**Background**

Plant breeding stations measure growing crops plot by plot, mostly by hand. They need a driverless, battery-electric vehicle that drives astride the crop rows and images the plants from above. The maker is a small sheet-metal and machine shop that will build 20 a year.

**Goals**

- Drive straight over a crop strip 0.6 m wide and 1.0 m tall without touching it.
- Carry the station's colour, hyperspectral, thermal and depth imagers, 10 kg at most together. The narrowest field of view is 24 by 19 degrees.
- Let every imager cover a strip 400 mm wide on plants 1.0 m tall, and let the camera height be set over at least 300 mm.
- Keep direct sun from above off the plants being imaged.
- Drive at 0.9 m/s, and climb 15 degrees along the row.
- Turn round on the spot at the headland, and move sideways to the next plot.
- Work 6 hours on a charge at an average of 700 W.

**Constraints**

- The plots have wheel tracks 1,040, 1,160 and 1,280 mm apart, centre to centre. Changing between them in the workshop, with tools, is acceptable.
- At most 2.8 m long, 2.3 m wide and 2.5 m high, with the wheels at any angle.
- At most 560 kg without the imagers' payload, to spare the soil.
- 48 V on board. Charging is from a 220 V socket in the shed.
- Outdoor work in rain, dust and wet soil, among stiff stalks.
- Anyone standing at either end must be able to stop it by hand.
- No mould or press tool may be made for this product. What the shop can't cut, fold, weld or machine is bought from catalogues.

**Design reasoning**

## What the field asks of the wheels

I size the drives for 650 kg: the 640 kg build and its 10 kg payload. With a rolling resistance of 0.1, a 15 degree climb takes 650 × 9.81 × (sin 15° + 0.1 cos 15°) = 2.27 kN. On tyres of 280 mm radius that is 159 N m per wheel.

The worst case for a leg is the whole weight on two wheels, 3.2 kN each, with half of that sideways at the ground.

## Going over the crop and turning beside it

| Choice | Taken | Rejected, and why |
|---|---|---|
| Turning | Four wheels, each driven and steered | Skid steering: at 650 kg and 0.7 friction it needs 0.7 × 6.4 kN × 780/580 = 6.0 kN of thrust; the climb needs 2.3 kN |
| Wheel drive | Motor above the tyre, chain down the leg | Gearmotor on the axle: its 250 mm body would end 361 mm outboard of the tyre's middle; the chain cover ends at 175 |
| Structure | Welded frame under a light hood | Load-bearing skin: each battery doorway takes 900 of the 1,180 mm of side wall between the corner pods |
| Imaging | Head on a cross slide and a lift | Fixed head: from 1.80 m the thermal camera sees 2 × 0.80 × tan 12° = 0.34 m at plant height |

Four portals of 40 × 40 × 2 box section straddle a tunnel 700 mm wide and 1,170 mm high. Between the two middle portals the tunnel opens into an imaging chamber. Batteries and eight of the ten servo drives sit beside the chamber, the other power electronics behind it and computers in front.

Each steering unit is clamped by four M10 screws in slots of a 12 mm pad. It slides 60 mm either way, which gives the three tracks.

## Four axes, need against supply

The moving masses are estimates: column 21 kg, head 11 kg, plus 10 kg payload.

| Axis | Need | Motor and reducer | Bearings and structure |
|---|---|---|---|
| Wheel | 159 N m | 2.39 N m × 93.75, less a tenth: 200 N m | Chain pull at 340 N m peak: 340/0.091 = 3.7 kN; 08B breaks at about 18 kN |
| Steering | Scrub on two wheels: 0.7 × 3.2 kN × 140 mm/√8 = 110 N m | 1.27 N m × 100, rated 110 after losses; peak 220 | Side load on the spindle: 1.6 kN × 825 mm / 11,500 mm³ = 115 MPa |
| Scan, 500 mm | 42 kg × (9.81 sin 15° + 1) = 150 N | 0.64 N m on a 10 mm lead: 350 N | Two size 15 rails; two 6001 bearings fix the screw |
| Lift, 400 mm | 21 kg × 9.81 = 206 N | 0.64 N m on a 5 mm lead: 700 N | As scan; the drive caps the peak at 1,200 N for the bearings |

Steering turns 110 degrees each way. That covers 90 for moving sideways and atan(1560/1160) = 53 for turning on the spot.

All eight spindle units, four for steering and four for wheels, share one housing, spindle and pair of 32010 taper bearings. Wheels, scan and lift have spring-applied brakes. The lift needs one because a ball screw runs back.

## Keeping sun and rain out of a moving roof

The column travels through a slot in the roof. An apron on the column covers the slot and draws a roll-up blind from each end.

Round the head I keep a 25 mm finger gap to ISO 13854. Two rubber lips, one on the apron and one under the well that hangs from it, reach to 1 mm from the head. One or the other lies level with its straight sides from 40 mm below the top to the bottom of the lift. Imaging therefore uses 360 mm of the 400.

## Pieces, materials and processes

At 20 a year everything the shop makes is cut from stock. The frame's holes for rivet nuts are drilled in a jig after welding, so weld distortion doesn't move them.

| Family | Material | Process, and what it asks |
|---|---|---|
| Frame tubes | S235 | Sawn, welded; rivet nuts for threads |
| Leg arms, plates, ribs | S355, 6 to 12 mm | Laser-cut flat pieces, welded |
| Stalk guards | Wear steel 450 HB, 8 mm | Laser-cut, folded at 24 mm radius |
| Hood, doors, covers, head | 5052-H32, mostly 2 mm | Laser-cut, folded, welded; loose holes where the hood meets the frame |
| Spindles | C45 | Turned; seal land hardened, seats ground |
| Steering gears | 42CrMo4 | Turned, hobbed |
| Housings, gear cases, slide and column | 6061-T6 | Turned or milled; bearing seats and feet in one set-up |
| Rear arms and bumpers | S235 | Bent tube and folded sheet |
| Boots, lips, pads | EPDM sheet and sponge | Laser-cut flat |
| Stop board | FR4 | Bought-in board process, on four pillars |

Bought: gearmotors, servos, bearings, seals, chains, sprockets, wheels, rails, ball screws, blinds, locks, hinges, gas springs, batteries, drives, sensors and controls.

## Leads that cross a joint

Each wheel motor's two cables rise through the 25 mm bore of the steering spindle, where they only twist. Five leads from the column run in a conduit whose 75 mm bend rolls along a drained trough in the roof. The head's leads hang in a free loop.

## Stopping it

Two loops run through four stop buttons, one at each end of the front and rear walls, and through the remote receiver. Opening either loop drops both contactors, the drives' safe torque off and the brake supply.

## Building it and getting back in

1. Weld, drill and coat the frame.
2. Fit steering units, floors, liners, batteries and electrics.
3. Bolt on the legs, then the hub units, chains, guards, covers and wheels.
4. Build slide and column on the frame.
5. Lower the finished hood over them and screw it down.
6. Fit gas springs, column cover, blinds and head.

Eight doors give access. The batteries slide out level through the side doors. The rear door lifts out, because the rear arms leave it no room to swing.

## Check against the brief

- **Crop strip: met.** 694 mm between screw heads, 1,170 mm high; 710 mm between the leg boxes at the narrowest track.
- **Tracks: met**, with tools and a jack.
- **Size: met.** 2.48 m long and 2.23 m high. Width is 2.01 m at the widest track with a wheel mid-turn.
- **Mass: missed.** My piece-by-piece estimate is about 640 kg. Frame, legs and hood have to lose 80 kg between them, in thinner or lighter stock whose strength must be worked out anew. That is dear, so I put a question to the buyer first: can the plots' soil bear 640 kg? 
- **Payload of 10 kg: met** by the lift, at 206 of 700 N. Shocks on rough ground are to be tested.
- **Strip of 400 mm: met.** Worst is the thermal camera at its lowest, about 476 mm.
- **Camera height: met**, 360 mm with the roof closed.
- **Sun from above: to be tested.** Low sun can still enter the tunnel's open ends.
- **Speed: met**, 205 deg/s × 0.28 m = 1.0 m/s.
- **Slope: met on firm soil**, 159 of 200 N m. On wet soil a rear wheel needs an estimated 195, to be tested.
- **Turning and sidestepping: met** in steering range, and in torque: with the weight on four wheels, scrub takes 0.7 × 1.6 kN × 140 mm/√8 = 55 of the rated 110 N m. The guards sweep 363 mm round each steering axis, so turns belong on the headland.
- **Six hours: met.** 2 × 51.2 V × 60 Ah = 6.1 kWh, or 8.8 hours at 700 W.
- **48 V and 220 V charging: met**, with a separate 58.4 V charger that stays on the shed's wall.
- **Stop at both ends: met**, with two buttons at each.
- **Rain and dust: to be tested.** With the head at the very top the hole under it is open, so the controller parks it at least 40 mm lower. If a stop catches it at the top, the hole stays open until the drives are on again. To rule that out, the lift's upper buffer and limit switch must stop it 40 mm lower; the model doesn't have that yet.
- **Stalks: to be tested.** The guards take the drives' rated 2.9 kN at the bar's tip: 2,900 N × 182 mm / 640 mm³ = 825 MPa, against a yield of about 1,200. At peak torque the tyres can push 4.5 kN before they slip, and that would leave a guard bent if it met the bar's tip, at 1,280 MPa. Before release, the drives' peak has to be capped lower or the bar made thicker.
- **Leg strength: to be tested.** The estimate for the worst case is 196 MPa in the arm, 0.55 of yield. With the whole weight on two wheels, each tyre carries 325 kg for a moment, 25 more than a wheel rated for 300 may. I therefore buy wheels rated for 360 kg, a tenth above that load because the mass is an estimate. They may weigh a little more than the 10.2 kg that I count for each.
- **No moulds or press tools: met.**

## Too heavy for the brief

The model that follows still has the 640 kg build. The mass holds up its release until the buyer accepts it or the structure is lighter.

design.py (build123d, millimetres) builds the pieces and their assembly, and ends with product, the parts list, where each made piece names the folder of its shop programs. Its other words: bodies: what moves as one, the first standing still; joins: how the copies of a body hold; joints: a tree, each at 0 in the pose drawn; stops: copies that meet at the end of a range; loops: pins that close a linkage; couples: gears, screws, belts and cables; rolls: how it runs on the floor; cables: drawn only; order: each copy with the way it comes from, and how far; show: about six seconds of the product at work; along: threaded on before the wire is fixed; slings: cloth or cord fast to two bodies; yearly: how many are made in a year; spec: the ratings, loads, sizes and flows of such a product; drives: what moves each axis; tools: tool points with their payload. Part 1 of 6:

FILE: design.py
"""Straddle crop phenotyping vehicle: four driven and steered legs, a welded portal frame, a folded hood, and an imaging head on a scan slide and a lift."""

import math
from contextlib import contextmanager

from build123d import *


# ---------------------------------------------------------------- hood
WIDTH, LENGTH, CORNER = 1800, 2100, 110
POD, WAIST = 640, 50  # the corner pods begin at this y; the sides between them are set in
SKIN = 2
BOTTOM, DECK = 815, 1630
WALL = [(32, 817), (2, 847), (2, 1574), (56, 1628)]  # inner face of every wall: set in from the plan, height
TUNNEL, CEILING = 700, 1170
CHAMBER_X, CHAMBER_Y = 462, 522  # frame faces round the imaging chamber
WALL_PLAY, WALL_FLANGE, LINER_GAP = 4, 14, 2  # the chamber's walls end this far from the frame's welded corners and from each other; the side walls' flanges; the liners clear the posts by this, and are shimmed
ROOF = [(608, 648, DECK), (608, 648, 1687), (513, 508, 1793)]  # inner face: half width, half length, height
BROW = (380, 470, 440, 92)  # the scoop over the front door: half widths at its foot, at the chamfer's top and at its own top; how far in it reaches
HOOD_PLAY, LOOSE_HOLE, WIDE_WASHER = 4, 10, (5.3, 20, 1.2)  # the welded hood clears floors and liners by this, and is screwed on through wide holes
CLEAT, CLEAT_X, CLEAT_Y = (36, 60, 78, 3), 380, 850  # the skirt's cleats: width, how far in the screw and the end lie, thickness
TOWER_SLOT = (470, -174, 215)  # half length, from y, to y
KERB, BLIND_CASE, BLIND_FLANGE, BLIND_SCREWS, BLIND_T = (3, 10, 5), (34, 428), (50, 472, 2), 450, 0.5  # thickness, height and rise of the slot's kerbs; a roll-up blind's case, and its flange
TROUGH, DRAIN = (110, 505, 56, 1654), (16, 1.5)  # the conduit's trough in the roof: from x, to x, width, floor; its drain pipe and that pipe's wall
GASKET = (3, 2)  # sponge sheet: its thickness, and what the screws squeeze it to
DECK_OPENING, MOTOR_NOTCH = (455, 510), (562, 150, 352)  # the deck lies on the chamber's rails all round, but for a notch that passes the scan motor: to x, from y, to y
DECK_BUSH_AT, SHELF_BUSH_AT, SHELF_LAP, SHELF_T = (40, 600), (540, 180), 15, 5  # where the gantry's leads enter the bays; the shelf under the notch laps it by this
LEG_BOOT, OUTLETS = (360, 160), (7, 120, 4, 11)  # over a leg's slot in the floor; the air outlets at each end of a battery: count, length, width, pitch
DOOR_GAP, LOCK_IN, LOCK_BARREL, LOCK_FLATS = 3, 48, 19, 16
REBATE, REBATE_RIM = 18, (23, 38)  # the floor behind each doorway: its depth, and how far it reaches under the door's edges and under the hinged one
SEAL_FOOT, SEAL_BULB, SEAL_SQUEEZE = 16, 12, 3.6  # a door's seal: widths of its foot and its hollow bulb
DOOR_RETURN, RETURN_NOTCH, DOOR_RIB_T, DOOR_RAIL = 16, 10, 6, (75, 30, 3)  # depth of a door's folded edges, which end short of its plain one; a side door's rail: height above its edge, depth, thickness
DOOR_PEG, PEG_HOLE, PEG_PITCH, PEG_DEEP, DOOR_REST = (6, 12), 6.5, 220, 10, (40, 12)  # the rear door hangs on two pegs, and stands on a rest
END_DOOR = (750, 1232, 1563)  # width, bottom, top
POD_DOOR = (268, 938, 1563)
SIDE_DOOR = (894, 940, 749)  # width, bottom, x of its hinged top edge
POD_MIDDLE = (POD + LENGTH / 2 - CORNER) / 2
HINGE_IN, HINGE_DEEP, HINGE_HALF, HINGE_FOOT, HINGE_SCREWS = 8.5, 6.5, 30, (9.5, 20.5, 6), 48  # the pin lies this far from the door's edge and face; the hinge's half length; its foot: from, to, thickness
DOOR_STAYS = {"Long": (END_DOOR, 140, 164), "Short": (POD_DOOR, 62, 62)}  # the sliding stays that stop the upright doors at about 108 degrees: door, the pin's distance from its hinged edge, stroke
STAY_UP, STAY_DEEP, STAY_LUG, STAY_BAR, STAY_PIN = 36, 34, (90, 45), (16, 3), (8, 7)  # a stay's place above the door's edge and behind its face; its lug's length, and that pin's distance from the lock's edge
GAS_ENDS, GAS_Y, GAS_RIB_T, GAS_LENGTH, GAS_STROKE, GAS_RISE = ((772, 1524), (803, 1304)), 385, 6, 365, 150, 9  # the side doors' gas springs, near dead centre when shut and at their own stop when open: x and z on door and frame
LAMP_X, STOP_X, BUTTON_Z, BUTTON_HOLE = 600, 703, 1484, 22.5
INLET_AT, INLET_SCREWS = (651, 1361), 84
PLATE_AT, PLATE_SIZE = (-588, 978), (152, 100)
CONSOLE = (436, 1276, 1526, 43)  # width, bottom, top, depth at the top
PANEL_SIZE, PANEL_BODY, PANEL_SCREWS, PANEL_UP = (274, 193), (236, 160), (256, 176), 118
CONSOLE_BUTTONS = [(-172, 186), (172, 186), (-172, 48), (172, 48)]
ALARM_AT = (-295, 1401)
STRIP = (1361, 115, 20)  # light strips on the front corners: height, length, width
GUARD_Z, GUARD_H, BRIM_Z, BRIM_H, GUARD_T, GUARD_BACK = 1008, 36, 1108, 20, 3, 5
DOME_GUARD, FLAT_GUARD = (52, 78, 70), (58, 112, 90)  # nose radius, nose centre, sensor centre
GUARD_CABLE, LIDAR_SCREWS, DOUBLER = GUARD_Z + 20, 36, (150, 80, 5)
GUARD_SCREWS, GUARD_EAR = [(x, GUARD_CABLE) for x in (-68, 68)], 16
GUARD_SLOTS = (22, 11, 22, 33)  # in a scanner guard's nose: degrees wide, height, height of the centre, degrees apart
RANGE_X, RANGE_Z, RANGE_PITCH, RANGE_D = (-550, 650), 868, 48, 28  # the ultrasonic sensors under the bumpers
BAR = [(-1207, 1851), (-1207, 1935), (-1290, 1935), (-1324, 1897), (-1324, 1851)]  # sensor bar's inner section: y, z
BAR_HALF, BAR_FLOOR, BAR_LUG, BAR_SCREWS = 328, 6, (20, 48), (318, -1294, 28)
STRUT, STRUT_TOP, STRUT_FOOT, FOOT_T = 25, (292, -1240), (515, -950), 6
FOOT_SCREWS = (48, 20, -25)  # across, to the rear pair, to the front pair
FOOT_CABLE, CABLE_DIP = (-6, -8), 6  # where the cables leave a strut's middle, and how far in they bend
PLUG_HOLE, COAX_HOLE = 20, 16.5  # they pass a USB-A, RJ45 or M12 plug, and a TNC plug; a slit bush goes round the lead afterwards
RAIL_X, BAR_SENSOR_Y = (-212, 73), -1285
BAR_SENSORS = {"depth": (-136, 128), "small": (10, 52), "boxed": (123, 54)}  # x, pitch of the two screws
ANTENNA_AT, ANTENNA_LEAD, POST_H = (640, -812), 570, 86
WHIP_AT = (520, 972)
LAPTOP_AT, REMOTE_AT = (622, 635), (725, 905)  # they lie on the rear deck
TOP_BOX, TOP_BOX_T, TOP_BOX_X, TOP_BOX_Y, TOP_BOX_SCREWS = 60, 2, 332, (660, 1027), (700, 860)
TUBE_D, TUBE_WALL, TUBE_BEND = 32, 2.5, 56
BUMPER_X, BUMPER_DEEP, BUMPER_Z, BUMPER_H, BUMPER_SCREWS = (505, 810), 90, 931, 82, (560, 730)
TUBE_PATH = [(TOP_BOX_X, 960, DECK + 30), (TOP_BOX_X, 1086, DECK + 30), (452, 1100, BUMPER_Z), (570, 1100, BUMPER_Z)]
COLLAR_Z, COLLAR_SCREWS = 1190, 84
SEAM = 0.1  # the gap between pieces that are welded

# ---------------------------------------------------------------- frame
TUBE, TUBE_T, RIVET_NUT, CLINCH_HOLE = 40, 2, (7, 9, 12), 5.4  # a rivet nut's body, head and length
PORTALS = (CHAMBER_Y + 20, 930)
FOOT_Z, BRIDGE_Z, TOP_Z = BOTTOM + SKIN + 20, CEILING + SKIN + 20, DECK - SKIN - 20
INNER_X, OUTER_X, SILL_X = TUNNEL / 2 + SKIN + LINER_GAP + 20, 690, 770
FOOT_MIDDLE, FOOT_HOLES = (INNER_X + SILL_X) / 2, 150
LEDGER, LEDGER_OFF, PAD = (30, 50, 3), 160, (350, 240, 12)
SPAN_STEP = 60  # each steering unit slides this far each way on its pad, for tracks of 1040 to 1280
BUMPER_SHELF, STAY, STAY_HOLE, STAY_WASHER = (45, 8), (60, 4), 12, (8.4, 21, 4)  # depth and thickness of the bar on the rear ledgers' ends; width and thickness of the stays from it to a bumper
LASHING, LASHING_EYE = (64, 82, 12), (28, 37)  # a plate in each corner of the sills, and where its M12 thread lies
LINER_Z, WALL_SCREWS_Y, WALL_SCREWS_X, DECK_SCREW_X, STRAP_Y, FLOOR_Y, TRAY_X = (900, 1120), (-460, 0, 460), (-280, 0, 280), 150, 150, 300, 320
GANTRY_Y, GANTRY_BEAMS, BED_SCREWS_X = 310, 85, (-330, -110, 110, 330)
HINGE_Y, HINGE_BRACKET = 350, (70, 30, 5)  # a side door's hinges lie beside its springs, on brackets of the frame: widths at root and tip, thickness
TIE_BAR, TIE_Z = (370, 20, 3), 1450

# ---------------------------------------------------------------- legs
TRACK, WHEELBASE = 1160, 1560
TYRE_D, TYRE_W, RIM_D = 560, 140, 305
AXLE_Z, LEG_TOP, BOX_BOTTOM = TYRE_D / 2, 797, 610
STEER_RANGE = 110
BOX_HALF, BOX_IN, COVER_OUT, COVER_CHAMFER = 263, -163, 173, 20  # inner faces of the leg's covers
ARM_X, ARM_T, ARM_FOOT = 105, 6, (100, 172)  # the arm's inner face, thickness, and half width and height of its lower end
RIB_T, RIB_X, TOP_PLATE = 6, (75, 148), (-75, 120, 12)
STIFFENER_Y, STIFFENER_DEEP, STIFFENER_Z = 108, 50, (235, 330, 660, 790)  # in line with the gussets; it tapers at both ends
ARM_WINDOW, GUSSET_HOLE, END_RIB_WAIST = (183, 706, 116, 148), (56, 738, 54), (18, 92)  # y, z, width, height; x, z, diameter; width and height
COVER_GAP, RIB_PAD_T = 1.5, 2  # the covers clear the welded ribs by this, and lie on sponge pads
MOTOR_PLATE, MOTOR_PLATE_SCREWS, CHAIN_TAKE_UP = (160, 116, 10), (124, 72), (-4, 10)  # the wheel motor slides on slots to set the chain
JACK_LUG, JACK_X, JACK_LENGTH = (20, 30, 10), 98, 30  # a jack screw under the motor plate takes the chain's pull
COVER_SCREWS_X, COVER_SCREWS_Z, SLANT_SCREWS, COVER_HOLE = (88, 130), (645, 770), (70, 225, 380), 7.5
STALK_GUARD, STALK_T, STALK_BEND, STALK_SCREWS = (345, 130, 190, -85), 8, 24, [(-130, 392), (-55, 402), (55, 402), (130, 392)]
# spindle unit, the same in all eight joints, measured from the face of the spindle's flange
FLANGE_D, FLANGE_T, PILOT_D, BOLT_CIRCLE, SPINDLE_D, SPINDLE_BORE, SPINDLE_END = 130, 12, 60, 100, 50, 25, 175
BEARING_OD, BEARING_T, CUP_W, LOWER_CUP, UPPER_CUP = 80, 20, 15.5, 48, 98
HOUSING_D, HOUSING_FROM, HOUSING_FLANGE, HOUSING_FACE, SPIGOT_D, SPIGOT_END = 100, 16, (160, 14), 110, 92, 126
HOUSING_BOLTS = [(x, y) for x in (-SPAN_STEP / 2, SPAN_STEP / 2) for y in (-58, 58)]
KEY, KEY_AT, KEY_DEEP, KEY_SEAT = (14, 9, 40), 139, 5.5, 13.96  # the seat is 14 P9
HUB_D, HUB_FROM, NUT_AT = 64, UPPER_CUP + BEARING_T, 162
TAB_WASHER, TAB_GROOVE = (74, 1.25, 6), (6.2, 2.8, 22)  # MB10 to DIN 5406: diameter, thickness, width of its inner tab; that tab's groove: width, depth, length
MODULE, GEAR_TEETH, PINION_TEETH, GEAR_FACE, BACKLASH = 2, 80, 20, 20, 0.1
GEAR_CENTRES = MODULE * (GEAR_TEETH + PINION_TEETH) / 2
CASE_AT, CASE_FLOOR, CASE_TOP, CASE_R, CASE_WALL, LID_T = HOUSING_FACE + PAD[2], 8, 178, (99, 45), 13, 8
LID_SCREWS, LID_DOWELS = [(-65.5, -65.5), (65.5, -65.5), (-53.5, 88), (53.5, 88)], [(0, -92.5), (0, 138.5)]
PEG_R, PEG_SLEEVE, PEG_GROOVE, HOME_AT, LID_CABLES = 60, 9, 6, (47, 47), 36
PINION_HUB, PINION_BUSH, SET_SCREW_Z = 28, (25, 28, 10), 171
STEER_BOX = dict(d=60, box=95, motor=110, pilot=40, circle=52, screw=5, shaft=14, collar=(17, 5), out=45, key=5, end=6)
DRIVE_BOX = dict(d=80, box=100, motor=150, pilot=60, circle=70, screw=6, shaft=20, collar=(25, 11), out=38, key=6, end=8)
PITCH, ROLLER, LINKS, SMALL_TEETH, BIG_TEETH, CHAIN_X, TOOTH_W = 12.7, 8.51, 94, 12, 45, 130, 7.2  # chain 08B-1

# ---------------------------------------------------------------- scan slide, lift and head
SCAN_TRAVEL, SCAN_MIDDLE, SCAN_AT, LIFT_TRAVEL = 500, 20, -175, 400  # the head's conduit needs more room on the left
FRAME_TOP, SHIM = DECK - SKIN, 1  # the bed is levelled on shims, so that the weldment can't twist it
BED_Z, BED_T, BED_X, BED_W = FRAME_TOP + SHIM, 10, (-345, 430), 210  # its thickness is that under the rails
RAIL_GAUGE, RAIL_PITCH, SCAN_RAIL, LIFT_RAIL, BLOCK_H, BLOCK_HOLES = 120, 60, 700, 600, 28, 26  # size 15 rails
RAIL_W, FOOT_W, DATUM = 15, 50, 1.5  # rails and pedestals stand in milled grooves this deep
SCREW_H, SCAN_SCREW, LIFT_SCREW, SCAN_LEAD, LIFT_LEAD, MOTOR_FACE = 68, 630, 480, 10, 5, -83
FIXED_T, PEDESTAL_T, NUT_T, BUFFER_AT, SCAN_BUFFER, LIFT_BUFFER = 22, 12, 20, (12, -35), 12, 30
FIXED_SEAT, FLOATING_SEAT, SERVO_SEAT, NUT_SEAT = 28, 26.02, 50, 28  # for bearings 6001 (H7) and 6000 (G7), a size 60 servo and a 16 mm ball nut
FIXED_AT, FLOATING_AT, FLOAT = -FIXED_T - 0.2, 3, 1  # the fixed pair stands proud, for its cap to clamp; the floating bearing has play both ways
SWITCH_LENGTH, SWITCH_BACK = 55, 7  # a limit switch stands back from its buffer, and trips 3 before it
BUFFER_SHORE = {"Scan": 90, "Lift": 95}  # hard polyurethane, which stops a driven axis short of its limit switch
SADDLE_Z, SADDLE, SADDLE_NOTCH = BED_Z + BED_T + BLOCK_H, (216, 176, 11), (55, 60)  # saddle and cheeks straddle the pedestals
COLUMN_Y, COLUMN_T, COLUMN_Z, CHEEK_T, COLUMN_WINDOW = 90, 11, (1465, 2080), 10, 48  # the rails' seat, and from there to the pedestals'
LIFT_SHOULDER, LIFT_RAIL_Z = 1975, 1770
CARRIAGE, RISER = (230, 1870, 2060, 12), (12, 10)  # the carriage's two risers reach round the column's front cover
CHEEK_SCREWS_Y, CHEEK_SCREWS_Z = (235, 265, 355, 385), (1530, 1700, 1870, 2040)
APRON_Z, APRON_T, APRON_RIM, FINGER_GAP, LIP_T = 1803, 3, 22, 25, 3  # the apron travels over the roof's slot; the gap round the head is that of ISO 13854
WELL_Z, WELL_LAND = 1738, 10  # under the apron hangs a well, whose floor lies below the head's shoulders when that is down
TOWER = [(43, 2228), (207, 2228), (207, 2032), (378, 1848), (378, APRON_Z)]  # column cover's inner section: y, z
TOWER_EDGE, TOWER_FRONT = (78, 2175), (200, WELL_Z - 5, 4)  # y of its sides' front edge, and z of their overhang; width, lower end and thickness of its front
TOWER_SCREWS, TOWER_GAP = [(150, 1850), (150, 2020)], 1  # the cover clears the cheeks by this, and is shimmed
HEAD = [(-151, 1848), (-151, 2144), (-72, 2213), (72, 2213), (151, 2144), (151, 1848)]  # head's inner section: x, z
HEAD_Y, HEAD_BACK, IMAGER_T = (-128, 40), 6, 8
HEAD_FRAME, HEAD_GASKET, HEAD_LID_T = (-118, 20, 4), (6, 4, 16), 3  # the lid lies inside the shell, on a frame (y, width, thickness) and a gasket (free and squeezed thickness, width)
HEAD_VENT_AT = (70, 0)
HEAD_SCREWS = [(s * (CARRIAGE[0] - RISER[0]) / 2, z) for s in (-1, 1) for z in (1885, 2045)]
HEAD_PLATE, HEAD_PLATE_AT, HEAD_PLATE_SCREWS = (32, 46, 3), (-134, 1875), (18, 32)  # it shuts a spare lead-through in the head's back
HEAD_LID_SCREWS = [(s * x, z) for s in (-1, 1) for x, z in ((141, 1866), (141, 1967), (141, 2065), (88, 2186))]
ELBOW_AT, CONDUIT_X, CLAMP_Z = (-40, 1951), -188, 1868
IMAGERS = {  # x, y, size, lens diameter, screw pitch. They stand in the front row: with the head up, the rails' lower ends lie 21 to 24 degrees off their axes, outside their fields
    "Hyperspectral imager": (-31, -68, (90, 90, 240), 44, 70),
    "Thermal camera": (-105, -85, (46, 56, 90), 32, 34),
    "Colour camera": (42, -90, (44, 44, 70), 29, 32),
    "Depth imager": (100, -83, (60, 60, 78), 30, 44)}

# ---------------------------------------------------------------- electrics
BATTERY, BATTERY_X, TRAY_T = (230, 520, 220), (CHAMBER_X + 20 + SILL_X) / 2, 3
TRAY_Z, BATTERY_Z = BRIDGE_Z + 20 + TRAY_T, SIDE_DOOR[1] + REBATE_RIM[0] + 3  # a pack slides out level, over the doorway's rebate
DRIVES_Y, DRIVES_Z, SIDE_LAMP_Z, END_LAMP_Z, LAMP_SCREWS = (-390, -130, 130, 390), 1340, 1170, 1270, 420
FAN_AT, FAN_SCREWS, FILTER_T = (-200, 1420), 105, 10
UNITS = {  # length, width and height of the case, and its sockets
    "Servo drive": (140, 90, 40, 10), "Converter": (130, 80, 40, 4), "Contactor": (110, 70, 70, 5), "Main fuse": (70, 40, 36, 2), "Isolator": (70, 60, 60, 2), "Fuse block": (70, 40, 36, 3),
    "Distribution block": (150, 50, 40, 16), "Terminal block": (120, 50, 30, 12), "Charge relay": (70, 50, 50, 3), "Brake chopper": (100, 60, 40, 2), "Brake resistor": (240, 80, 40, 3),
    "Safety relay": (120, 60, 70, 9), "Release box": (70, 50, 50, 2), "Remote receiver": (110, 60, 36, 5), "Computer": (220, 160, 66, 6), "Motion controller": (150, 96, 44, 20),
    "Network switch": (170, 80, 30, 9), "Satellite receiver": (110, 76, 40, 5), "Junction box": (96, 50, 30, 7), "Head switch": (110, 50, 30, 6)}
REAR_UNITS = [("Brake resistor", -200, 590), ("Servo drive", 25, 630), ("Servo drive", 230, 630), ("Brake chopper", -265, 692), ("Charge relay", -130, 692), ("Converter", -260, 780), ("Terminal block", -85, 750),
              ("Contactor", 215, 735), ("Contactor", 70, 735), ("Release box", 140, 805), ("Fuse block", 275, 805), ("Distribution block", 210, 870), ("Safety relay", -170, 870)]
FRONT_UNITS = [("Computer", -180, -650), ("Computer", 180, -650), ("Motion controller", -230, -800), ("Network switch", 0, -790), ("Satellite receiver", 230, -800), ("Terminal block", 0, -870),
               ("Remote receiver", 200, -885)]
FLOOR_UNITS = {"Main fuse": 330, "Isolator": -330}  # y, at the two ends of each battery
SHIELD, SHIELD_Y, SHIELD_SCREWS = (260, 70, 1), (580, 638, 658), (220, 650)  # over the brake resistor: length, height, thickness; y of its roof's edge, its wall and its foot's edge; pitch and y of its screws
CONDUIT_D, LOOP_X, LOOP_Y, LOOP_HIGH, LOOP_R = 25, 190, 445, 1826, 75  # the conduit on the roof: x of its bend's centre, y and z of its upper run, its bend's radius
LOOP_ELBOW, LOOP_THREAD, LOOP_BORE = (-45, 30, 25), (25, 12), 20  # its elbow on the column's cover: x, radius, length of its socket; the thread and bore of that and of the gland in the trough
LOOP_LEADS = [(-5, 0), (0, 6), (6, 2), (4, -5), (-2, -6)]  # where its five leads lie in it
JUNCTION_AT, COLUMN_ELBOW = (150, 1690), (150, 1772)  # y, z on the left cheek
HEAD_SWITCH_Z, HEAD_LOOP_Z = 2150, 1430  # the switch on the head's back; the lowest point of the head's conduit
BOARD, BOARD_HOLES, BOARD_AT, STANDOFF = (150, 80, 1.6), (140, 70), (0, 860), 10
BOARD_PLUGS = {  # poles and place; no two plugs have the same number of poles, and their screw flanges fit no other header
    "supply": (2, -44, -30), "release": (3, -14, -30), "control": (4, 36, -30), "left brakes": (5, -44, 30), "right brakes": (6, -4, 30), "gantry brakes": (7, 40, 30)}
DOOR_LOOP = [(-325, -990), (-342, -660)]  # x and y at which the console's leads leave the front door, and at which they rise beside the tie bar
EARTH_AT, HOOD_EARTH, FRAME_EARTH_Z = (-300, 870), (550, 1335), 1330

X, Y, Z = Vector(1, 0, 0), Vector(0, 1, 0), Vector(0, 0, 1)
LOW = (Align.CENTER, Align.CENTER, Align.MIN)
COARSE = {3: 0.5, 4: 0.7, 5: 0.8, 6: 1, 8: 1.25, 10: 1.5, 12: 1.75}
CLEAR = {3: 3.4, 4: 4.5, 5: 5.5, 6: 6.6, 8: 9, 10: 11, 12: 13.5}
SIDES, LEAD_IN = (-1, 1), 0.5


# ================================================================ features
def frame(origin, z, x=None):
    """A place whose z points one way and whose x another."""
    return Plane(origin, x_dir=x, z_dir=z).location


def spot(place, *point):
    return (place * Pos(*point)).position


def grid(dx, dy, x=0, y=0):
    """Four corners of a rectangle, or two ends of a line."""
    return sorted({(x + a * dx / 2, y + b * dy / 2) for a in SIDES for b in SIDES})


def diagonal(circle):
    """Four points at 45 degrees on a bolt circle."""
    return grid(circle / math.sqrt(2), circle / math.sqrt(2))


def at_z(points, z):
    return [(x, y, z) for x, y in points]


def rod(d, points, along, length, mode=Mode.ADD):
    with Locations(*[frame(p, along) for p in points]):
        Cylinder(d / 2, length, align=LOW, mode=mode)


def drill(d, points, along, depth):
    rod(d, points, along, depth, Mode.SUBTRACT)


def tap(d, points, along, depth):
    """Blind threads, drilled three pitches deeper."""
    drill(d, points, along, depth)
    drill(round(d - COARSE[d], 1), points, along, depth + 3 * COARSE[d])


def seat(d, at, along, depth):
    """A bore with a lead-in at its mouth."""
    with Locations(frame(at, -Vector(along))):
        CounterSinkHole(d / 2, d / 2 + LEAD_IN, depth, 90)


def block(x, y, z, mode=Mode.ADD):
    """A box between two values on each axis."""
    with Locations(Pos(*[sum(v) / 2 for v in (x, y, z)])):
        Box(*[abs(v[1] - v[0]) for v in (x, y, z)], mode=mode)


def slab(points, way, mode=Mode.ADD):
    """A flat outline, extruded by a vector."""
    extrude(Face(Wire.make_polygon(points)), amount=Vector(way).length, dir=Vector(way).normalized(), mode=mode)


def pad(place, length, width, radius, height, mode=Mode.ADD):
    """A rectangle with round corners, or a slot, raised along the z of a place."""
    with BuildSketch(Plane(place), mode=Mode.PRIVATE) as outline:
        if 2 * radius < min(length, width):
            RectangleRounded(length, width, radius)
        else:
            SlotOverall(max(length, width), min(length, width), rotation=90 * (width > length))
    extrude(outline.sketch, amount=height, dir=Plane(place).z_dir, mode=mode)


def window(place, length, width, radius, depth=SKIN):
    """A cut-out through a sheet whose outer face lies at the place."""
    pad(place * Pos(0, 0, -depth - 1), length, width, radius, depth + 2, Mode.SUBTRACT)


def pierce(d, place, points, depth=SKIN):
    """Holes through a sheet whose outer face lies at the place."""
    drill(d, [spot(place, x, y, 1) for x, y in points], -Plane(place).z_dir, depth + 2)


def turned(section, mode=Mode.ADD):
    """Half a section, as radius and height, revolved about z."""
    revolve(Face(Wire.make_polygon([(r, 0, z) for r, z in section])), Axis.Z, mode=mode)


def folded(faces, t, side, radius=None):
    """Sheet metal: a base face and its flanges, given by their sharp corners. Each face is bent off the first one before it with which it shares an edge; the metal lies on the side of the base that side points to."""
    radius, faces = radius or t, [[Vector(p) for p in face] for face in faces]
    normal = lambda f: sum((a.cross(b) for a, b in zip(f, f[1:] + f[:1])), Vector()).normalized()
    edges = lambda f: [(i, f[i], f[(i + 1) % len(f)]) for i in range(len(f))]
    if normal(faces[0]).dot(Vector(side)) < 0:
        faces[0].reverse()

    def shared(f, g):
        for i, a, b in edges(f):
            u = (b - a).normalized()
            for j, c, d in edges(g):
                if max((p - a).cross(u).length for p in (c, d)) < 1e-4 and 0 < ((c + d) / 2 - a).dot(u) < (b - a).length:
                    return i, j, (d - c).dot(u) > 0

    bends, setbacks = [], [[0] * len(f) for f in faces]
    for k in range(1, len(faces)):
        parent = next(p for p in range(k) if shared(faces[p], faces[k]))
        if shared(faces[parent], faces[k])[2]:
            faces[k].reverse()
        i, j, _ = shared(faces[parent], faces[k])
        n, u = normal(faces[parent]), (edges(faces[parent])[i][2] - faces[parent][i]).normalized()
        angle = math.atan2(n.cross(normal(faces[k])).dot(u), n.dot(normal(faces[k])))
        reach = radius if angle > 0 else -radius - t
        setbacks[parent][i] = setbacks[k][j] = reach * math.tan(angle / 2)
        bends.append((parent, i, k, j, n, u, angle, reach))
    flats = []
    for face, back in zip(faces, setbacks):
        n, ways = normal(face), [(b - a).normalized() for _, a, b in edges(face)]
        flats.append([p + (ways[i - 1] * -back[i] + ways[i] * back[i - 1]) / ways[i - 1].cross(ways[i]).dot(n) if back[i] or back[i - 1] else p for i, p in enumerate(face)])
        slab(flats[-1], n * t)
    for parent, i, k, j, n, u, angle, reach in bends:
        a = flats[parent][i]
        spans = [sorted((p - a).dot(u) for p in edges(flats[f])[e][1:]) for f, e in ((parent, i), (k, j))]
        p, q = a + u * max(s[0] for s in spans), a + u * min(s[1] for s in spans)
        revolve(Face(Wire.make_polygon([p, q, q + n * t, p + n * t])), Axis(p - n * reach, u * math.copysign(1, angle)), abs(math.degrees(angle)))


def strip(points, way):
    """The faces that a line of points sweeps along a vector."""
    points, way = [Vector(p) for p in points], Vector(way)
    return [[a, b, b + way, a + way] for a, b in zip(points, points[1:])]


def inset(outline, by):
    """A counter-clockwise outline moved inward; by is one distance, or one for each edge."""
    points = [Vector(p) for p in outline]
    by = by if isinstance(by, list) else [by] * len(points)
    ways = [(b - a).normalized() for a, b in zip(points, points[1:] + points[:1])]
    return [tuple(p + (ways[i - 1] * -by[i] + ways[i] * by[i - 1]) / ways[i - 1].cross(ways[i]).Z)[:2] for i, p in enumerate(points)]


def narrowed(a, b, first, last):
    """The ends of an edge, drawn in along it."""
    a, b = Vector(a), Vector(b)
    return a + (b - a).normalized() * first, b - (b - a).normalized() * last


# ================================================================ frame
POST_MIDDLE = (FOOT_Z + TOP_Z) / 2
BEAM_DECK_SCREWS = [s * x for s in SIDES for x in (DECK_SCREW_X, STRUT_FOOT[0] - FOOT_SCREWS[0], STRUT_FOOT[0] + FOOT_SCREWS[0])]
MEMBERS = {  # length, and where rivet nuts go in the upper, the near and the lower wall
    "Foot tube": (SILL_X - INNER_X + TUBE, (), (-FOOT_HOLES, FOOT_HOLES), (-FOOT_HOLES, FOOT_HOLES)),
    "Post": (TOP_Z - FOOT_Z - TUBE, [z - POST_MIDDLE for z in LINER_Z], (), ()),
    "Top beam": (2 * OUTER_X + TUBE, BEAM_DECK_SCREWS, WALL_SCREWS_X, ()),
    "Bridge beam": (2 * INNER_X - TUBE, (-TRAY_X, TRAY_X), WALL_SCREWS_X, ()),
    "Long rail": (2 * CHAMBER_Y, (-HINGE_Y, -STRAP_Y, STRAP_Y, HINGE_Y), WALL_SCREWS_Y, (-FLOOR_Y, FLOOR_Y)),
    "Gantry beam": (2 * CHAMBER_X, BED_SCREWS_X, (), ()),
    "Short rail": (PORTALS[1] - PORTALS[0] - TUBE, (), (), ()),
    "Ledger": (PORTALS[1] - PORTALS[0] + TUBE, (), (), ())}


def nut_seats(name):
    return [frame(X * x + out * TUBE / 2, out) for places, out in zip(MEMBERS[name][1:], (Z, -Y, -Z)) for x in places]


def box_tube(name, section=(TUBE, TUBE, TUBE_T)):
    """Box section along x, with countersunk holes for its rivet nuts, or a vent."""
    w, h, wall = section
    with BuildPart() as tube:
        with BuildSketch(Plane.YZ):
            RectangleRounded(w, h, 2 * wall)
            RectangleRounded(w - 2 * wall, h - 2 * wall, wall, mode=Mode.SUBTRACT)
        extrude(amount=MEMBERS[name][0] / 2, both=True)
        if nut_seats(name):
            with Locations(*nut_seats(name)):
                CounterSinkHole(RIVET_NUT[0] / 2, RIVET_NUT[1] / 2, wall + 1, 90)
        else:
            drill(4.5, [(0, -w / 2, 0)], Y, wall + 1)
    return tube.part


def make_foot_tube():
    return box_tube("Foot tube")


def make_post():
    return box_tube("Post")


def make_top_beam():
    return box_tube("Top beam")


def make_bridge_beam():
    return box_tube("Bridge beam")


def make_long_rail():
    return box_tube("Long rail")


def make_short_rail():
    return box_tube("Short rail")


def make_gantry_beam():
    return box_tube("Gantry beam")


def make_ledger():
    return box_tube("Ledger", LEDGER)


def make_cable_shelf():
    """Welded level with the rail's top, it shuts the deck's notch from below, and takes the scan motor's leads through a bush."""
    x, near, far = MOTOR_NOTCH
    with BuildPart() as shelf:
        block((CHAMBER_X + TUBE, x + SHELF_LAP), (near - SHELF_LAP, far + SHELF_LAP), (FRAME_TOP - SHELF_T, FRAME_TOP))
        drill(LID_CABLES, [(*SHELF_BUSH_AT, FRAME_TOP)], -Z, SHELF_T)
    return shelf.part


HINGE_SCREW_X = sum(HINGE_FOOT[:2]) / 2


def make_hinge_bracket():
    """It reaches from the top rail under a side door's hinge, and takes the gas spring's 130 N off the deck: 60 MPa, and 0.2 mm at the pin."""
    (root, tip, t), rail, screw = HINGE_BRACKET, OUTER_X + TUBE / 2, SIDE_DOOR[2] + HINGE_SCREW_X
    half = [(rail, root / 2), (rail + 8, root / 2), (screw - 14, tip / 2), (screw + 13, tip / 2)]
    with BuildPart() as bracket:
        slab(at_z(half + [(x, -y) for x, y in reversed(half)], 0), Z * -t)
        drill(LOOSE_HOLE, [(screw, 0, 0)], -Z, t)
    return bracket.part


def make_tie_bar():
    """The cables under the deck lie on these bars, and are tied to them through the slots."""
    with BuildPart() as bar:
        pad(Pos(), *TIE_BAR[:2], 3, TIE_BAR[2])
        for k in range(-3, 4):
            window(Pos(40 * k, 0, TIE_BAR[2]), 20, 6, 3, TIE_BAR[2])
    return bar.part


def make_spring_hanger():
    """It is welded round two faces of the top rail, and reaches down to a gas spring's lower end."""
    (x, z), side, under = GAS_ENDS[1], OUTER_X + TUBE / 2, TOP_Z - TUBE / 2
    outline = [(side, under + 32), (side, under), (side - 32, under), (side - 32, under - 15), (x - 10, z - 11), (x + 11, z - 11), (x + 11, z + 8), (side + 14, under + 32)]
    with BuildPart() as hanger:
        slab([(a, -GAS_RIB_T / 2, b) for a, b in outline], Y * GAS_RIB_T)
        drill(6, [(x, -GAS_RIB_T / 2, z)], Y, GAS_RIB_T)
    return hanger.part


def make_leg_pad():
    with BuildPart() as plate:
        pad(Pos(), PAD[0] - LEDGER[0], PAD[1], 6, PAD[2])
        window(Pos(0, 0, PAD[2]), SPIGOT_D + 0.6 + 2 * SPAN_STEP, SPIGOT_D + 0.6, SPIGOT_D, PAD[2])
        for y in sorted({y for _, y in HOUSING_BOLTS}):
            window(Pos(0, y, PAD[2]), 3 * SPAN_STEP + CLEAR[10], CLEAR[10], CLEAR[10], PAD[2])
    return plate.part


LEDGER_TOP, SHELF_EDGE = FOOT_Z + TUBE / 2 + LEDGER[1], PORTALS[1] + TUBE / 2
STAY_Y = SHELF_EDGE + 25


def make_bumper_shelf():
    """It lies across the ends of two ledgers, which take a knock on the bumper lengthways."""
    reach, (depth, t) = LEDGER_OFF + LEDGER[0] / 2, BUMPER_SHELF
    with BuildPart() as shelf:
        block((TRACK / 2 - reach, TRACK / 2 + reach), (SHELF_EDGE, SHELF_EDGE + depth), (-t / 2, t / 2))
        drill(8, [(x, STAY_Y, -t / 2) for x in BUMPER_SCREWS], Z, t)
    return shelf.part


def make_lashing_plate():
    """Its thread takes an eye bolt DIN 580 M12 from below, to tow or to lash, or the pin of a jack."""
    (width, length, t), (x, y) = LASHING, LASHING_EYE
    with BuildPart() as plate:
        slab(at_z([(0, 0), (-width, 0), (-width, x - length), (x - width, -length), (0, -length)], -t / 2), Z * t)
        drill(12, [(-x, -y, -t / 2)], Z, t)
    return plate.part


# ================================================================ liners, floors and trays
def make_tunnel_liner():
    """It ends behind the end wall, whose edge hides the gap."""
    x, end = TUNNEL / 2, LENGTH / 2 - SKIN - HOOD_PLAY
    lip = WALL[0][0] - 2 * SKIN - HOOD_PLAY
    wall = lambda s: [(s * x, CHAMBER_Y, CEILING), (s * x, end, CEILING), (s * x, end, BOTTOM + lip), (s * x, end - lip, BOTTOM), (s * x, CHAMBER_Y, BOTTOM)]
    with BuildPart() as liner:
        folded([*strip([(-x, CHAMBER_Y, CEILING), (x, CHAMBER_Y, CEILING)], Y * (end - CHAMBER_Y)), wall(-1), wall(1)], SKIN, Z)
        drill(CLEAR[5], [(-x - 5, y, z) for y in PORTALS for z in LINER_Z], X, TUNNEL + 10)
    return liner.part


def make_liner_shim():
    """Slid in between liner and post; each is picked from sheet of 1 to 4 to suit its gap."""
    with BuildPart() as shim:
        pad(Pos(0, sum(LINER_Z) / 2), 24, LINER_Z[1] - LINER_Z[0] + 24, 3, LINER_GAP)
        drill(CLEAR[6], [(0, z, 0) for z in LINER_Z], Z, LINER_GAP)
    return shim.part


def make_liner_seal():
    """It sticks round the liner's end, and its nose is pressed by the end wall."""
    x, end, out = TUNNEL / 2, LENGTH / 2 - SKIN - HOOD_PLAY, SKIN + HOOD_PLAY - 0.5
    with BuildPart() as seal:
        block((-x - out, x + out), (end - 12, end + HOOD_PLAY + 1.5), (WALL[1][1] + 3, CEILING + out))
        block((-x - SKIN, x + SKIN), (0, end), (BOTTOM, CEILING + SKIN), Mode.SUBTRACT)
        block((-x - 0.2, x + 0.2), (0, LENGTH), (BOTTOM, CEILING + 0.2), Mode.SUBTRACT)
    return seal.part


END_WALL_SCREWS = [(x, z) for x in WALL_SCREWS_X for z in (BRIDGE_Z, TOP_Z)] + [(s * (FOOT_MIDDLE - FOOT_HOLES), FOOT_Z) for s in SIDES]
SIDE_WALL_SCREWS = [(y, z) for y in WALL_SCREWS_Y for z in (FOOT_Z, TOP_Z)]


def unit_holes(name):
    """Two screws, at the ends of a unit's foot plate."""
    return grid(UNITS[name][0] + 14, 0)


def make_chamber_end_wall():
    face = Pos(0, 0, SKIN)
    with BuildPart() as wall:
        block((WALL_PLAY - CHAMBER_X, CHAMBER_X - WALL_PLAY), (BOTTOM, TOP_Z + 18), (0, SKIN))
        block((-TUNNEL / 2, TUNNEL / 2), (BOTTOM, CEILING), (0, SKIN), Mode.SUBTRACT)
        pierce(CLEAR[5], face, END_WALL_SCREWS + grid(LAMP_SCREWS, 0, 0, END_LAMP_Z))
        pierce(10.5, face, [(0, END_LAMP_Z)])
        pierce(CLEAR[4], face, grid(FAN_SCREWS, FAN_SCREWS, *FAN_AT))
        for k in range(-4, 5):  # fan grille
            window(face * Pos(FAN_AT[0], FAN_AT[1] + 11 * k), 2 * round(math.sqrt(56 ** 2 - (11 * k) ** 2)), 7, 4)
    return wall.part


WALL_END = CHAMBER_Y - SKIN - WALL_PLAY


def make_chamber_side_wall():
    """Its two upright edges are folded in, and face the end walls."""
    face, x = Pos(0, 0, SKIN), WALL_END - SKIN
    with BuildPart() as wall:
        faces = strip([(a, BOTTOM, z) for a, z in ((-x, SKIN + WALL_FLANGE), (-x, SKIN), (x, SKIN), (x, SKIN + WALL_FLANGE))], Y * (TOP_Z + 18 - BOTTOM))
        folded([faces[1], faces[0], faces[2]], SKIN, -Z)
        for a, _ in grid(2 * GANTRY_BEAMS, 0, GANTRY_Y) + grid(2 * GANTRY_BEAMS, 0, -GANTRY_Y):  # room for the gantry beams, on either side of the chamber
            window(face * Pos(a, TOP_Z + 20), TUBE + 2 * WALL_PLAY, 2 * TUBE + 4, 3)
        pierce(CLEAR[5], face, SIDE_WALL_SCREWS + grid(LAMP_SCREWS, 0, 0, SIDE_LAMP_Z))
        pierce(10.5, face, [(0, SIDE_LAMP_Z)])
        pierce(CLINCH_HOLE, face, [(y, DRIVES_Z + a) for y in DRIVES_Y for a, _ in unit_holes("Servo drive")])
    return wall.part


def make_corner_seal():
    """It sticks on a side wall's flange, and is pressed by the end wall."""
    with BuildPart() as seal:
        block((-6, 6), (0, WALL_PLAY + 1.5), (BOTTOM, TOP_Z + 18))
    return seal.part


def plan():
    """The hood's outline, counter-clockwise from the right end of the front wall."""
    x, y = WIDTH / 2, LENGTH / 2
    half = [(x - CORNER, -y), (x, CORNER - y), (x, -POD), (x - WAIST, WAIST - POD), (x - WAIST, POD - WAIST), (x, POD), (x, y - CORNER), (x - CORNER, y)]
    return half + [(-a, -b) for a, b in half]


FLOOR_SCREWS = [(FOOT_MIDDLE + a * FOOT_HOLES, s * y) for a in SIDES for s in SIDES for y in PORTALS] + [(x, s * FLOOR_Y) for x in (CHAMBER_X + 20, SILL_X) for s in SIDES]
CLEAT_SCREWS = [(x, s * y) for x, y in ((CLEAT_X, LENGTH / 2 - CLEAT[1]), (WIDTH / 2 - CLEAT[1], CLEAT_Y)) for s in SIDES]
SILL_CORNER = (SILL_X - TUBE / 2, CHAMBER_Y)


def make_pod_floor():
    edge, x = inset(plan(), WALL[0][0] + HOOD_PLAY)[:8], TUNNEL / 2 + SKIN + 1
    inner = [(x, edge[-1][1]), (x, CHAMBER_Y + 0.5), (CHAMBER_X + 0.5, CHAMBER_Y + 0.5)]
    with BuildPart() as floor:
        slab(at_z(edge + inner + [(a, -b) for a, b in reversed(inner)], 0), Z * SKIN)
        for s in SIDES:
            leg, (count, length, width, pitch) = Pos(TRACK / 2, s * WHEELBASE / 2, SKIN), OUTLETS
            window(leg, HOUSING_D + 6 + 2 * SPAN_STEP, HOUSING_D + 6, HOUSING_D)
            pierce(FLANGE_D + 6, leg, [(0, 0)])
            for k in range(count):  # air outlets, too narrow for a mouse
                window(Pos(BATTERY_X, s * (380 + pitch * k), SKIN), length, width, width)
        pierce(CLEAR[5], Pos(0, 0, SKIN), FLOOR_SCREWS)
        pierce(LOOSE_HOLE, Pos(0, 0, SKIN), CLEAT_SCREWS)
        pierce(34, Pos(0, 0, SKIN), [(SILL_CORNER[0] - LASHING_EYE[0], s * (SILL_CORNER[1] - LASHING_EYE[1])) for s in SIDES])  # for an eye bolt's collar
        pierce(CLINCH_HOLE, Pos(0, 0, SKIN), [(BATTERY_X + a, y) for name, y in FLOOR_UNITS.items() for a, _ in unit_holes(name)])
    return floor.part


def make_leg_boot():
    """It grips the steering unit's housing and lies on the floor, whose slot it covers at every track."""
    with BuildPart() as boot:
        pad(Pos(), *LEG_BOOT, LEG_BOOT[1], LIP_T)
        drill(HOUSING_D - 2, [(0, 0, 0)], Z, LIP_T)
    return boot.part


def make_skirt_seal():
    """It sticks under the floor's edge, and its lip is pressed by the hood's."""
    edge, x = WALL[0][0], TUNNEL / 2 + SKIN + 1

    def band(outer, inner, z, t):
        rings = [[(x, ring[0][1]), *ring, (x, ring[-1][1])] for by in (outer, inner) for ring in [inset(plan(), by)[:8]]]
        slab(at_z(rings[0] + rings[1][::-1], z), Z * t)

    with BuildPart() as seal:
        band(edge - 4, edge + HOOD_PLAY + 12, BOTTOM - 3, 3)
        band(edge - 4, edge + HOOD_PLAY - 1, BOTTOM, SKIN)
    return seal.part


BATTERY_FEET, BATTERY_RISE = grid(SILL_X - CHAMBER_X - 20, 2 * STRAP_Y), BATTERY_Z - FOOT_Z - TUBE / 2
STRAP = (25, 1.5, 14)  # the webbing's width and thickness, and how far under the pack it passes through the tray


def make_battery_tray():
    """A hat section, with the pack on z = 0 between two upturned ends."""
    x, y, foot, toe = BATTERY[0] / 2, BATTERY[1] / 2 + 0.6, SKIN - BATTERY_RISE, BATTERY_FEET[-1][0] + 16
    legs = [face for s in SIDES for face in strip([(s * a, 6 - y, z) for a, z in ((x, 0), (x, foot), (toe, foot))], Y * (2 * y - 12))]
    ends = [strip([(8 - x, s * y, 0), (x - 8, s * y, 0)], Z * 30)[0] for s in SIDES]
    with BuildPart() as tray:
        folded([at_z([(-x, -y), (x, -y), (x, y), (-x, y)], 0), *legs, *ends], SKIN, -Z)
        pierce(CLEAR[5], Pos(0, 0, foot), BATTERY_FEET)
        for s in SIDES:
            window(frame((x, s * STRAP_Y, -STRAP[2] - 4), X, Y), STRAP[0] + 7, 12, 3, 2 * x)
    return tray.part


def make_battery_strap():
    (width, t, under), (across, _, height) = STRAP, BATTERY
    with BuildPart() as strap:
        for grown, mode in ((t, Mode.ADD), (0, Mode.SUBTRACT)):
            with BuildSketch(Plane.XZ) as loop:
                with Locations((0, (height - under) / 2)):
                    Rectangle(across + 2 * grown, height + under + 2 * grown)
                fillet(loop.vertices().group_by(Axis.Y)[-1], 8 + grown)
                fillet(loop.vertices().group_by(Axis.Y)[0], 2 + grown)
            extrude(amount=width / 2, both=True, mode=mode)
        pad(Pos(0, 0, height), 44, width + 6, 3, 11)  # its cam buckle
    return strap.part


SHIELD_FEET = grid(SHIELD_SCREWS[0], 0, REAR_UNITS[0][1], SHIELD_SCREWS[1])


def make_heat_shield():
    """It stands between the brake resistor and its neighbours, and roofs it under the wiring."""
    (length, height, t), (edge, back, toe), x = SHIELD, SHIELD_Y, REAR_UNITS[0][1]
    with BuildPart() as shield:
        faces = strip([(x - length / 2, y, z) for y, z in ((toe, 0), (back, 0), (back, height), (edge, height))], X * length)
        folded([faces[1], faces[0], faces[2]], t, Y)
        drill(CLEAR[4], at_z(SHIELD_FEET, 0), Z, t)
    return shield.part


def cabinet_tray(units, sign):
    with BuildPart() as tray:
        pad(Pos(0, sign * sum(PORTALS) / 2), 2 * INNER_X - TUBE - 8, PORTALS[1] - PORTALS[0] + TUBE - 8, 5, TRAY_T)
        face = Pos(0, 0, TRAY_T)
        pierce(CLEAR[5], face, [(s * TRAY_X, sign * y) for s in SIDES for y in PORTALS], TRAY_T)
        pierce(CLINCH_HOLE, face, [(x + a, y + b) for name, x, y in units for a, b in unit_holes(name)], TRAY_T)
        if sign > 0:
            pierce(CLEAR[3], face, grid(*BOARD_HOLES, *BOARD_AT), TRAY_T)
            pierce(CLINCH_HOLE, face, SHIELD_FEET, TRAY_T)
    return tray.part


def make_power_tray():
    return cabinet_tray(REAR_UNITS, 1)


def make_computer_tray():
    return cabinet_tray(FRONT_UNITS, -1)


# ================================================================ hood
FRONT = frame((0, -LENGTH / 2, 0), -Y, X)  # on the outer faces, x runs to the right, y up and z outward
POD_FACE = frame((WIDTH / 2, -POD_MIDDLE, 0), X, Y)
CORNER_FACE = frame((WIDTH / 2 - CORNER / 2, CORNER / 2 - LENGTH / 2, 0), X - Y, X + Y)
ON_DECK = Pos(0, 0, DECK)
CORNER_MIRRORED = frame((CORNER / 2 - WIDTH / 2, CORNER / 2 - LENGTH / 2, 0), -X - Y, X - Y)


def wall(k, first=0, last=0):
    """One facet of the hood, from corner k of the plan to the next, with its two chamfers; its ends are drawn in at hollow corners."""
    rows = [narrowed(*[(*inset(plan(), by)[i % 16], z) for i in (k, k + 1)], first, last) for by, z in WALL]
    faces = [[a, b, d, c] for (a, b), (c, d) in zip(rows, rows[1:])]
    folded([faces[1], faces[0], faces[2]], SKIN, (rows[1][1] - rows[1][0]).cross(Z))


def doorway(face, door):
    window(face * Pos(0, (door[1] + door[2]) / 2), door[0] + 2 * DOOR_GAP, door[2] - door[1] + 2 * DOOR_GAP, 2)


def end_wall():
    wall(15)
    for half, top in ((TUNNEL / 2, CEILING), (TUNNEL / 2 + SKIN + HOOD_PLAY, WALL[1][1] + 3)):  # the lower chamfer passes outside the liner
        block((-half, half), (-LENGTH, 0), (0, top), Mode.SUBTRACT)
    doorway(FRONT, END_DOOR)
    pierce(BUTTON_HOLE, FRONT, [(s * x, BUTTON_Z) for s in SIDES for x in (LAMP_X, STOP_X)])


PLATE_SCREWS = grid(PLATE_SIZE[0] - 12, PLATE_SIZE[1] - 12)
BROW_Z = WALL[2][1] - SKIN * math.tan(math.radians(22.5))  # where the upper chamfer's bend begins


def brow_corners(s):
    """One end of the scoop, on the inner faces: its foot, the chamfer's top, and its own top."""
    return [Vector(s * x, by - LENGTH / 2, z) for x, (by, z) in zip(BROW, (*WALL[2:], (BROW[3], WALL[3][1])))]


def brow_cheek_place(s):
    foot, outer, inner = brow_corners(s)
    normal = (outer - foot).cross(inner - foot).normalized()
    return frame(foot + normal * s * SKIN / 2, normal, outer - foot)


def make_brow():
    (left, _, left_top), (right, _, right_top) = (brow_corners(s) for s in SIDES)
    corners = [Vector(p.X, p.Y, BROW_Z) for p in (left, right)] + [right_top, left_top]
    with BuildPart() as sheet:
        slab(corners, X.cross(right_top - corners[1]).normalized() * SKIN)
    return sheet.part


def make_brow_cheek():
    """It is drawn in where it meets the brow in a hollow corner."""
    corners = [tuple(Plane(brow_cheek_place(1)).to_local_coords(p))[:2] for p in brow_corners(1)]
    with BuildPart() as sheet:
        slab(at_z(inset(corners, [0, 0, 0.9]), -SKIN / 2), Z * SKIN)
    return sheet.part


def make_skirt_cleat():
    """Welded on the lower chamfer, it lies on the floor; z = 0 is the wall's outer face."""
    (width, screw, end, t), (by, z) = CLEAT, WALL[0]
    with BuildPart() as cleat:
        faces = strip([(-width / 2, b, -a) for a, b in ((end, z), (by, z), (by - 20, z + 20))], X * width)
        folded(faces, t, Y, 4)
        with Locations(frame((0, z, -screw), -Y)):
            CounterSinkHole(RIVET_NUT[0] / 2, RIVET_NUT[1] / 2, t + 1, 90)
    return cleat.part

def make_front_wall():
    with BuildPart() as sheet:
        end_wall()
        block((-BROW[0], BROW[0]), (-LENGTH, 0), (BROW_Z, DECK + SKIN), Mode.SUBTRACT)
        for s in SIDES:
            (foot, top, _), out = brow_corners(s), (Z - Y).normalized()
            slab([p - out for p in (foot, top + (top - foot) * 0.1, Vector(foot.X, top.Y + 6, top.Z + 6))], out * (SKIN + 2), Mode.SUBTRACT)
        window(FRONT * Pos(*INLET_AT), 62, 24, 4)
        pierce(CLEAR[4], FRONT, grid(INLET_SCREWS, 0, *INLET_AT))
        pierce(CLEAR[3], FRONT * Pos(*PLATE_AT), PLATE_SCREWS)
    return sheet.part


def make_rear_wall():
    with BuildPart() as sheet:
        end_wall()
        pierce(CLEAR[8], FRONT, [(s * x, BUMPER_Z) for s in SIDES for x in BUMPER_SCREWS])
        pierce(RANGE_D + 0.5, FRONT, [p for x in RANGE_X for p in grid(RANGE_PITCH, 0, -x, RANGE_Z)])
    return sheet.part


def corner_wall():
    wall(0)
    pierce(CLEAR[6], CORNER_FACE, GUARD_SCREWS)
    pierce(PLUG_HOLE, CORNER_FACE, [(0, GUARD_CABLE)])


def make_front_corner():
    with BuildPart() as sheet:
        corner_wall()
        window(CORNER_FACE * Pos(0, STRIP[0]), STRIP[2], STRIP[1], STRIP[2])
        pierce(8.5, CORNER_FACE, [(0, STRIP[0] - STRIP[1] / 2 - 15)])
    return sheet.part


def make_rear_corner():
    with BuildPart() as sheet:
        corner_wall()
    return sheet.part


def make_pod_side():
    with BuildPart() as sheet:
        wall(1)
        doorway(POD_FACE, POD_DOOR)
    return sheet.part


def make_waist_return_a():
    with BuildPart() as sheet:
        wall(2, last=0.85)
    return sheet.part


def make_waist_return_b():
    with BuildPart() as sheet:
        wall(4, first=0.85)
    return sheet.part


DOORWAY = SIDE_DOOR[0] / 2 + DOOR_GAP


def waist_wall(span, top=DECK):
    """The wall round a side door is cut in three, to spare sheet; its butt seams are ground flush."""
    with BuildPart() as sheet:
        wall(3, 0.85, 0.85)
        block((0, WIDTH), span, (0, top), Mode.INTERSECT)
    return sheet.part


def make_waist_post_a():
    return waist_wall((-POD, -DOORWAY))


def make_waist_sill():
    return waist_wall((-DOORWAY, DOORWAY), SIDE_DOOR[1] - DOOR_GAP)


def make_waist_post_b():
    return waist_wall((DOORWAY, POD))


DECK_SCREWS = [(s * x, y) for s in SIDES for x, y in ((DECK_SCREW_X, -PORTALS[1]), (OUTER_X, -HINGE_Y))]


def foot_points(s, dy):
    return [(s * STRUT_FOOT[0] + a * FOOT_SCREWS[0], STRUT_FOOT[1] + dy) for a in SIDES]


def deck_half(scoop=()):
    edge = inset(plan(), WALL[3][0])[:4]
    right = [*scoop, *edge, (edge[3][0], -DOORWAY), (SIDE_DOOR[2] - DOOR_GAP, -DOORWAY), (SIDE_DOOR[2] - DOOR_GAP, 0), (DECK_OPENING[0], 0), (DECK_OPENING[0], -DECK_OPENING[1])]
    slab(at_z(right + [(-x, y) for x, y in reversed(right)], DECK - SKIN), Z * SKIN)
    pierce(LOOSE_HOLE, ON_DECK, DECK_SCREWS)


def make_front_deck():
    with BuildPart() as sheet:
        deck_half([(p.X, p.Y) for p in brow_corners(1)[:0:-1]])
        for d, dy in zip((LOOSE_HOLE, CLEAR[5]), FOOT_SCREWS[1:]):
            pierce(d, ON_DECK, [p for s in SIDES for p in foot_points(s, dy)])
        pierce(PLUG_HOLE, ON_DECK, [(s * (STRUT_FOOT[0] + FOOT_CABLE[0]), STRUT_FOOT[1] + FOOT_CABLE[1]) for s in SIDES])
        for d, x in ((CLEAR[8], ANTENNA_AT[0]), (COAX_HOLE, ANTENNA_LEAD)):
            pierce(d, ON_DECK, grid(2 * x, 0, 0, ANTENNA_AT[1]))
    return sheet.part


def make_rear_deck():
    with BuildPart() as sheet:
        deck_half()
        pierce(CLEAR[5], ON_DECK, [(s * TOP_BOX_X, -y) for s in SIDES for y in TOP_BOX_SCREWS])
        pierce(12.5, ON_DECK, [(s * WHIP_AT[0], -WHIP_AT[1]) for s in SIDES])
        pierce(LID_CABLES, ON_DECK, [(-DECK_BUSH_AT[0], -DECK_BUSH_AT[1])])
        x, near, far = MOTOR_NOTCH
        window(ON_DECK * Pos(-DECK_OPENING[0], -(near + far) / 2), 2 * (x - DECK_OPENING[0]), far - near, 5)
    return sheet.part


DRAIN_AT = (TOP_BOX_X, TROUGH[3] + DRAIN[0] / 2 - DRAIN[1])  # x and z: its bore is level with the trough's floor


def roof_end():
    rows = [((-x, -y, z), (x, -y, z)) for x, y, z in ROOF]
    folded([[a, b, d, c] for (a, b), (c, d) in zip(rows, rows[1:])][::-1], SKIN, -Y)


def make_roof_end():
    with BuildPart() as sheet:
        roof_end()
    return sheet.part


def make_roof_back():
    with BuildPart() as sheet:
        roof_end()
        drill(DRAIN[0] + 2 * SEAM, [(-DRAIN_AT[0], -ROOF[0][1], DRAIN_AT[1])], -Y, SKIN)  # behind the right top box
    return sheet.part


def make_roof_side():
    rows = [((x, -y, z), (x, y, z)) for x, y, z in ROOF]
    with BuildPart() as sheet:
        folded([[a, b, d, c] for (a, b), (c, d) in zip(rows, rows[1:])][::-1], SKIN, X)
    return sheet.part


ROOF_TOP, SLOT_Y = ROOF[2][2] + SKIN, sum(TOWER_SLOT[1:]) / 2
BLIND_X, BLIND_Z = TOWER_SLOT[0] + BLIND_CASE[0] / 2, ROOF_TOP + KERB[2]


def make_roof_top():
    (x, y, z), (half, near, far), (left, right, width, _), rim = ROOF[2], TOWER_SLOT, TROUGH, SKIN + SEAM
    with BuildPart() as sheet:
        block((-x, x), (-y, y), (z, ROOF_TOP))
        block((-half, half), (near, far), (z, ROOF_TOP), Mode.SUBTRACT)
        block((left - rim, right + rim), [LOOP_Y + s * (width / 2 + rim) for s in SIDES], (z, ROOF_TOP), Mode.SUBTRACT)
        for s in SIDES:
            window(Pos(s * BLIND_X, SLOT_Y, ROOF_TOP), *[size + 0.6 for size in BLIND_CASE], 2)
        pierce(CLINCH_HOLE, Pos(0, 0, ROOF_TOP), grid(2 * BLIND_X, BLIND_SCREWS, 0, SLOT_Y))
    return sheet.part


def make_roof_kerb():
    """It keeps what runs off the roof out of the slot, and the blinds slide on it."""
    with BuildPart() as kerb:
        Box(2 * TOWER_SLOT[0] - 1, *KERB[:2])
    return kerb.part


LOOP_LOW = LOOP_HIGH - 2 * LOOP_R


def make_trough():
    """The conduit's bend rolls in it. It is welded tight into the roof, stands above it like a kerb, and drains onto the rear deck."""
    left, right, width, floor = TROUGH
    with BuildPart() as sheet:
        faces = strip([(x, LOOP_Y - width / 2, z) for x, z in ((left, BLIND_Z), (left, floor), (right, floor), (right, BLIND_Z))], Y * width)
        folded([faces[1], faces[0], faces[2]], SKIN, -Z)
        drill(LOOP_THREAD[0] + 0.5, [(left, LOOP_Y, LOOP_LOW)], -X, SKIN)
    return sheet.part


def trough_wall(s):
    left, right, width, floor = TROUGH
    block((left - SKIN, right + SKIN), [LOOP_Y + s * (width / 2 + t) for t in (0, SKIN)], (floor - 6, BLIND_Z))


def make_trough_front():
    with BuildPart() as sheet:
        trough_wall(-1)
    return sheet.part


def make_trough_back():
    with BuildPart() as sheet:
        trough_wall(1)
        drill(DRAIN[0] - 2 * DRAIN[1], [(DRAIN_AT[0], LOOP_Y, DRAIN_AT[1])], Y, TROUGH[2])
    return sheet.part


DRAIN_Y = (LOOP_Y + TROUGH[2] / 2 + SKIN, ROOF[0][1] + SKIN + 2)


def make_drain_pipe():
    return ring(DRAIN[0] - 2 * DRAIN[1], DRAIN[0], DRAIN_Y[1] - DRAIN_Y[0])


def blind_flange(z, t):
    """It reaches round the case to the slot's two kerbs, which lie toward -x."""
    pad(Pos(0, 0, z), *BLIND_FLANGE[:2], 4, t)
    block((-BLIND_FLANGE[0], -BLIND_CASE[0] / 2), [y - SLOT_Y for y in TOWER_SLOT[1:]], (z, z + t), Mode.SUBTRACT)
    drill(CLEAR[4], at_z(grid(0, BLIND_SCREWS), z), Z, t)


def make_blind_gasket():
    with BuildPart() as gasket:
        blind_flange(0, GASKET[0])
        pad(Pos(), *[size + 0.2 for size in BLIND_CASE], 2, GASKET[0], Mode.SUBTRACT)
    return gasket.part


def make_blind_case():
    """It hangs in the roof by its flange, on a gasket, and is the kerb at the slot's end; z = 0 is the roof's face."""
    (width, length), rise = BLIND_CASE, KERB[2]
    with BuildPart() as case:
        blind_flange(GASKET[1], BLIND_FLANGE[2])
        pad(Pos(0, 0, rise - width), width, length, 2, width)
    return case.part


def blind(s):
    edge, width = SCAN_AT + WELL[0][s > 0] + s * APRON_RIM, BLIND_CASE[1] - 20
    under = [(s * (BLIND_X + 15), BLIND_Z), (s * TOWER_SLOT[0], BLIND_Z), (edge, APRON_Z - BLIND_T), (edge - s * 15, APRON_Z - BLIND_T)]
    with BuildPart() as band:
        slab([(x, SLOT_Y - width / 2, z) for x, z in under + [(x, z + BLIND_T) for x, z in reversed(under)]], Y * width)
    return band.part


def make_left_blind():
    return blind(-1)


def make_right_blind():
    return blind(1)
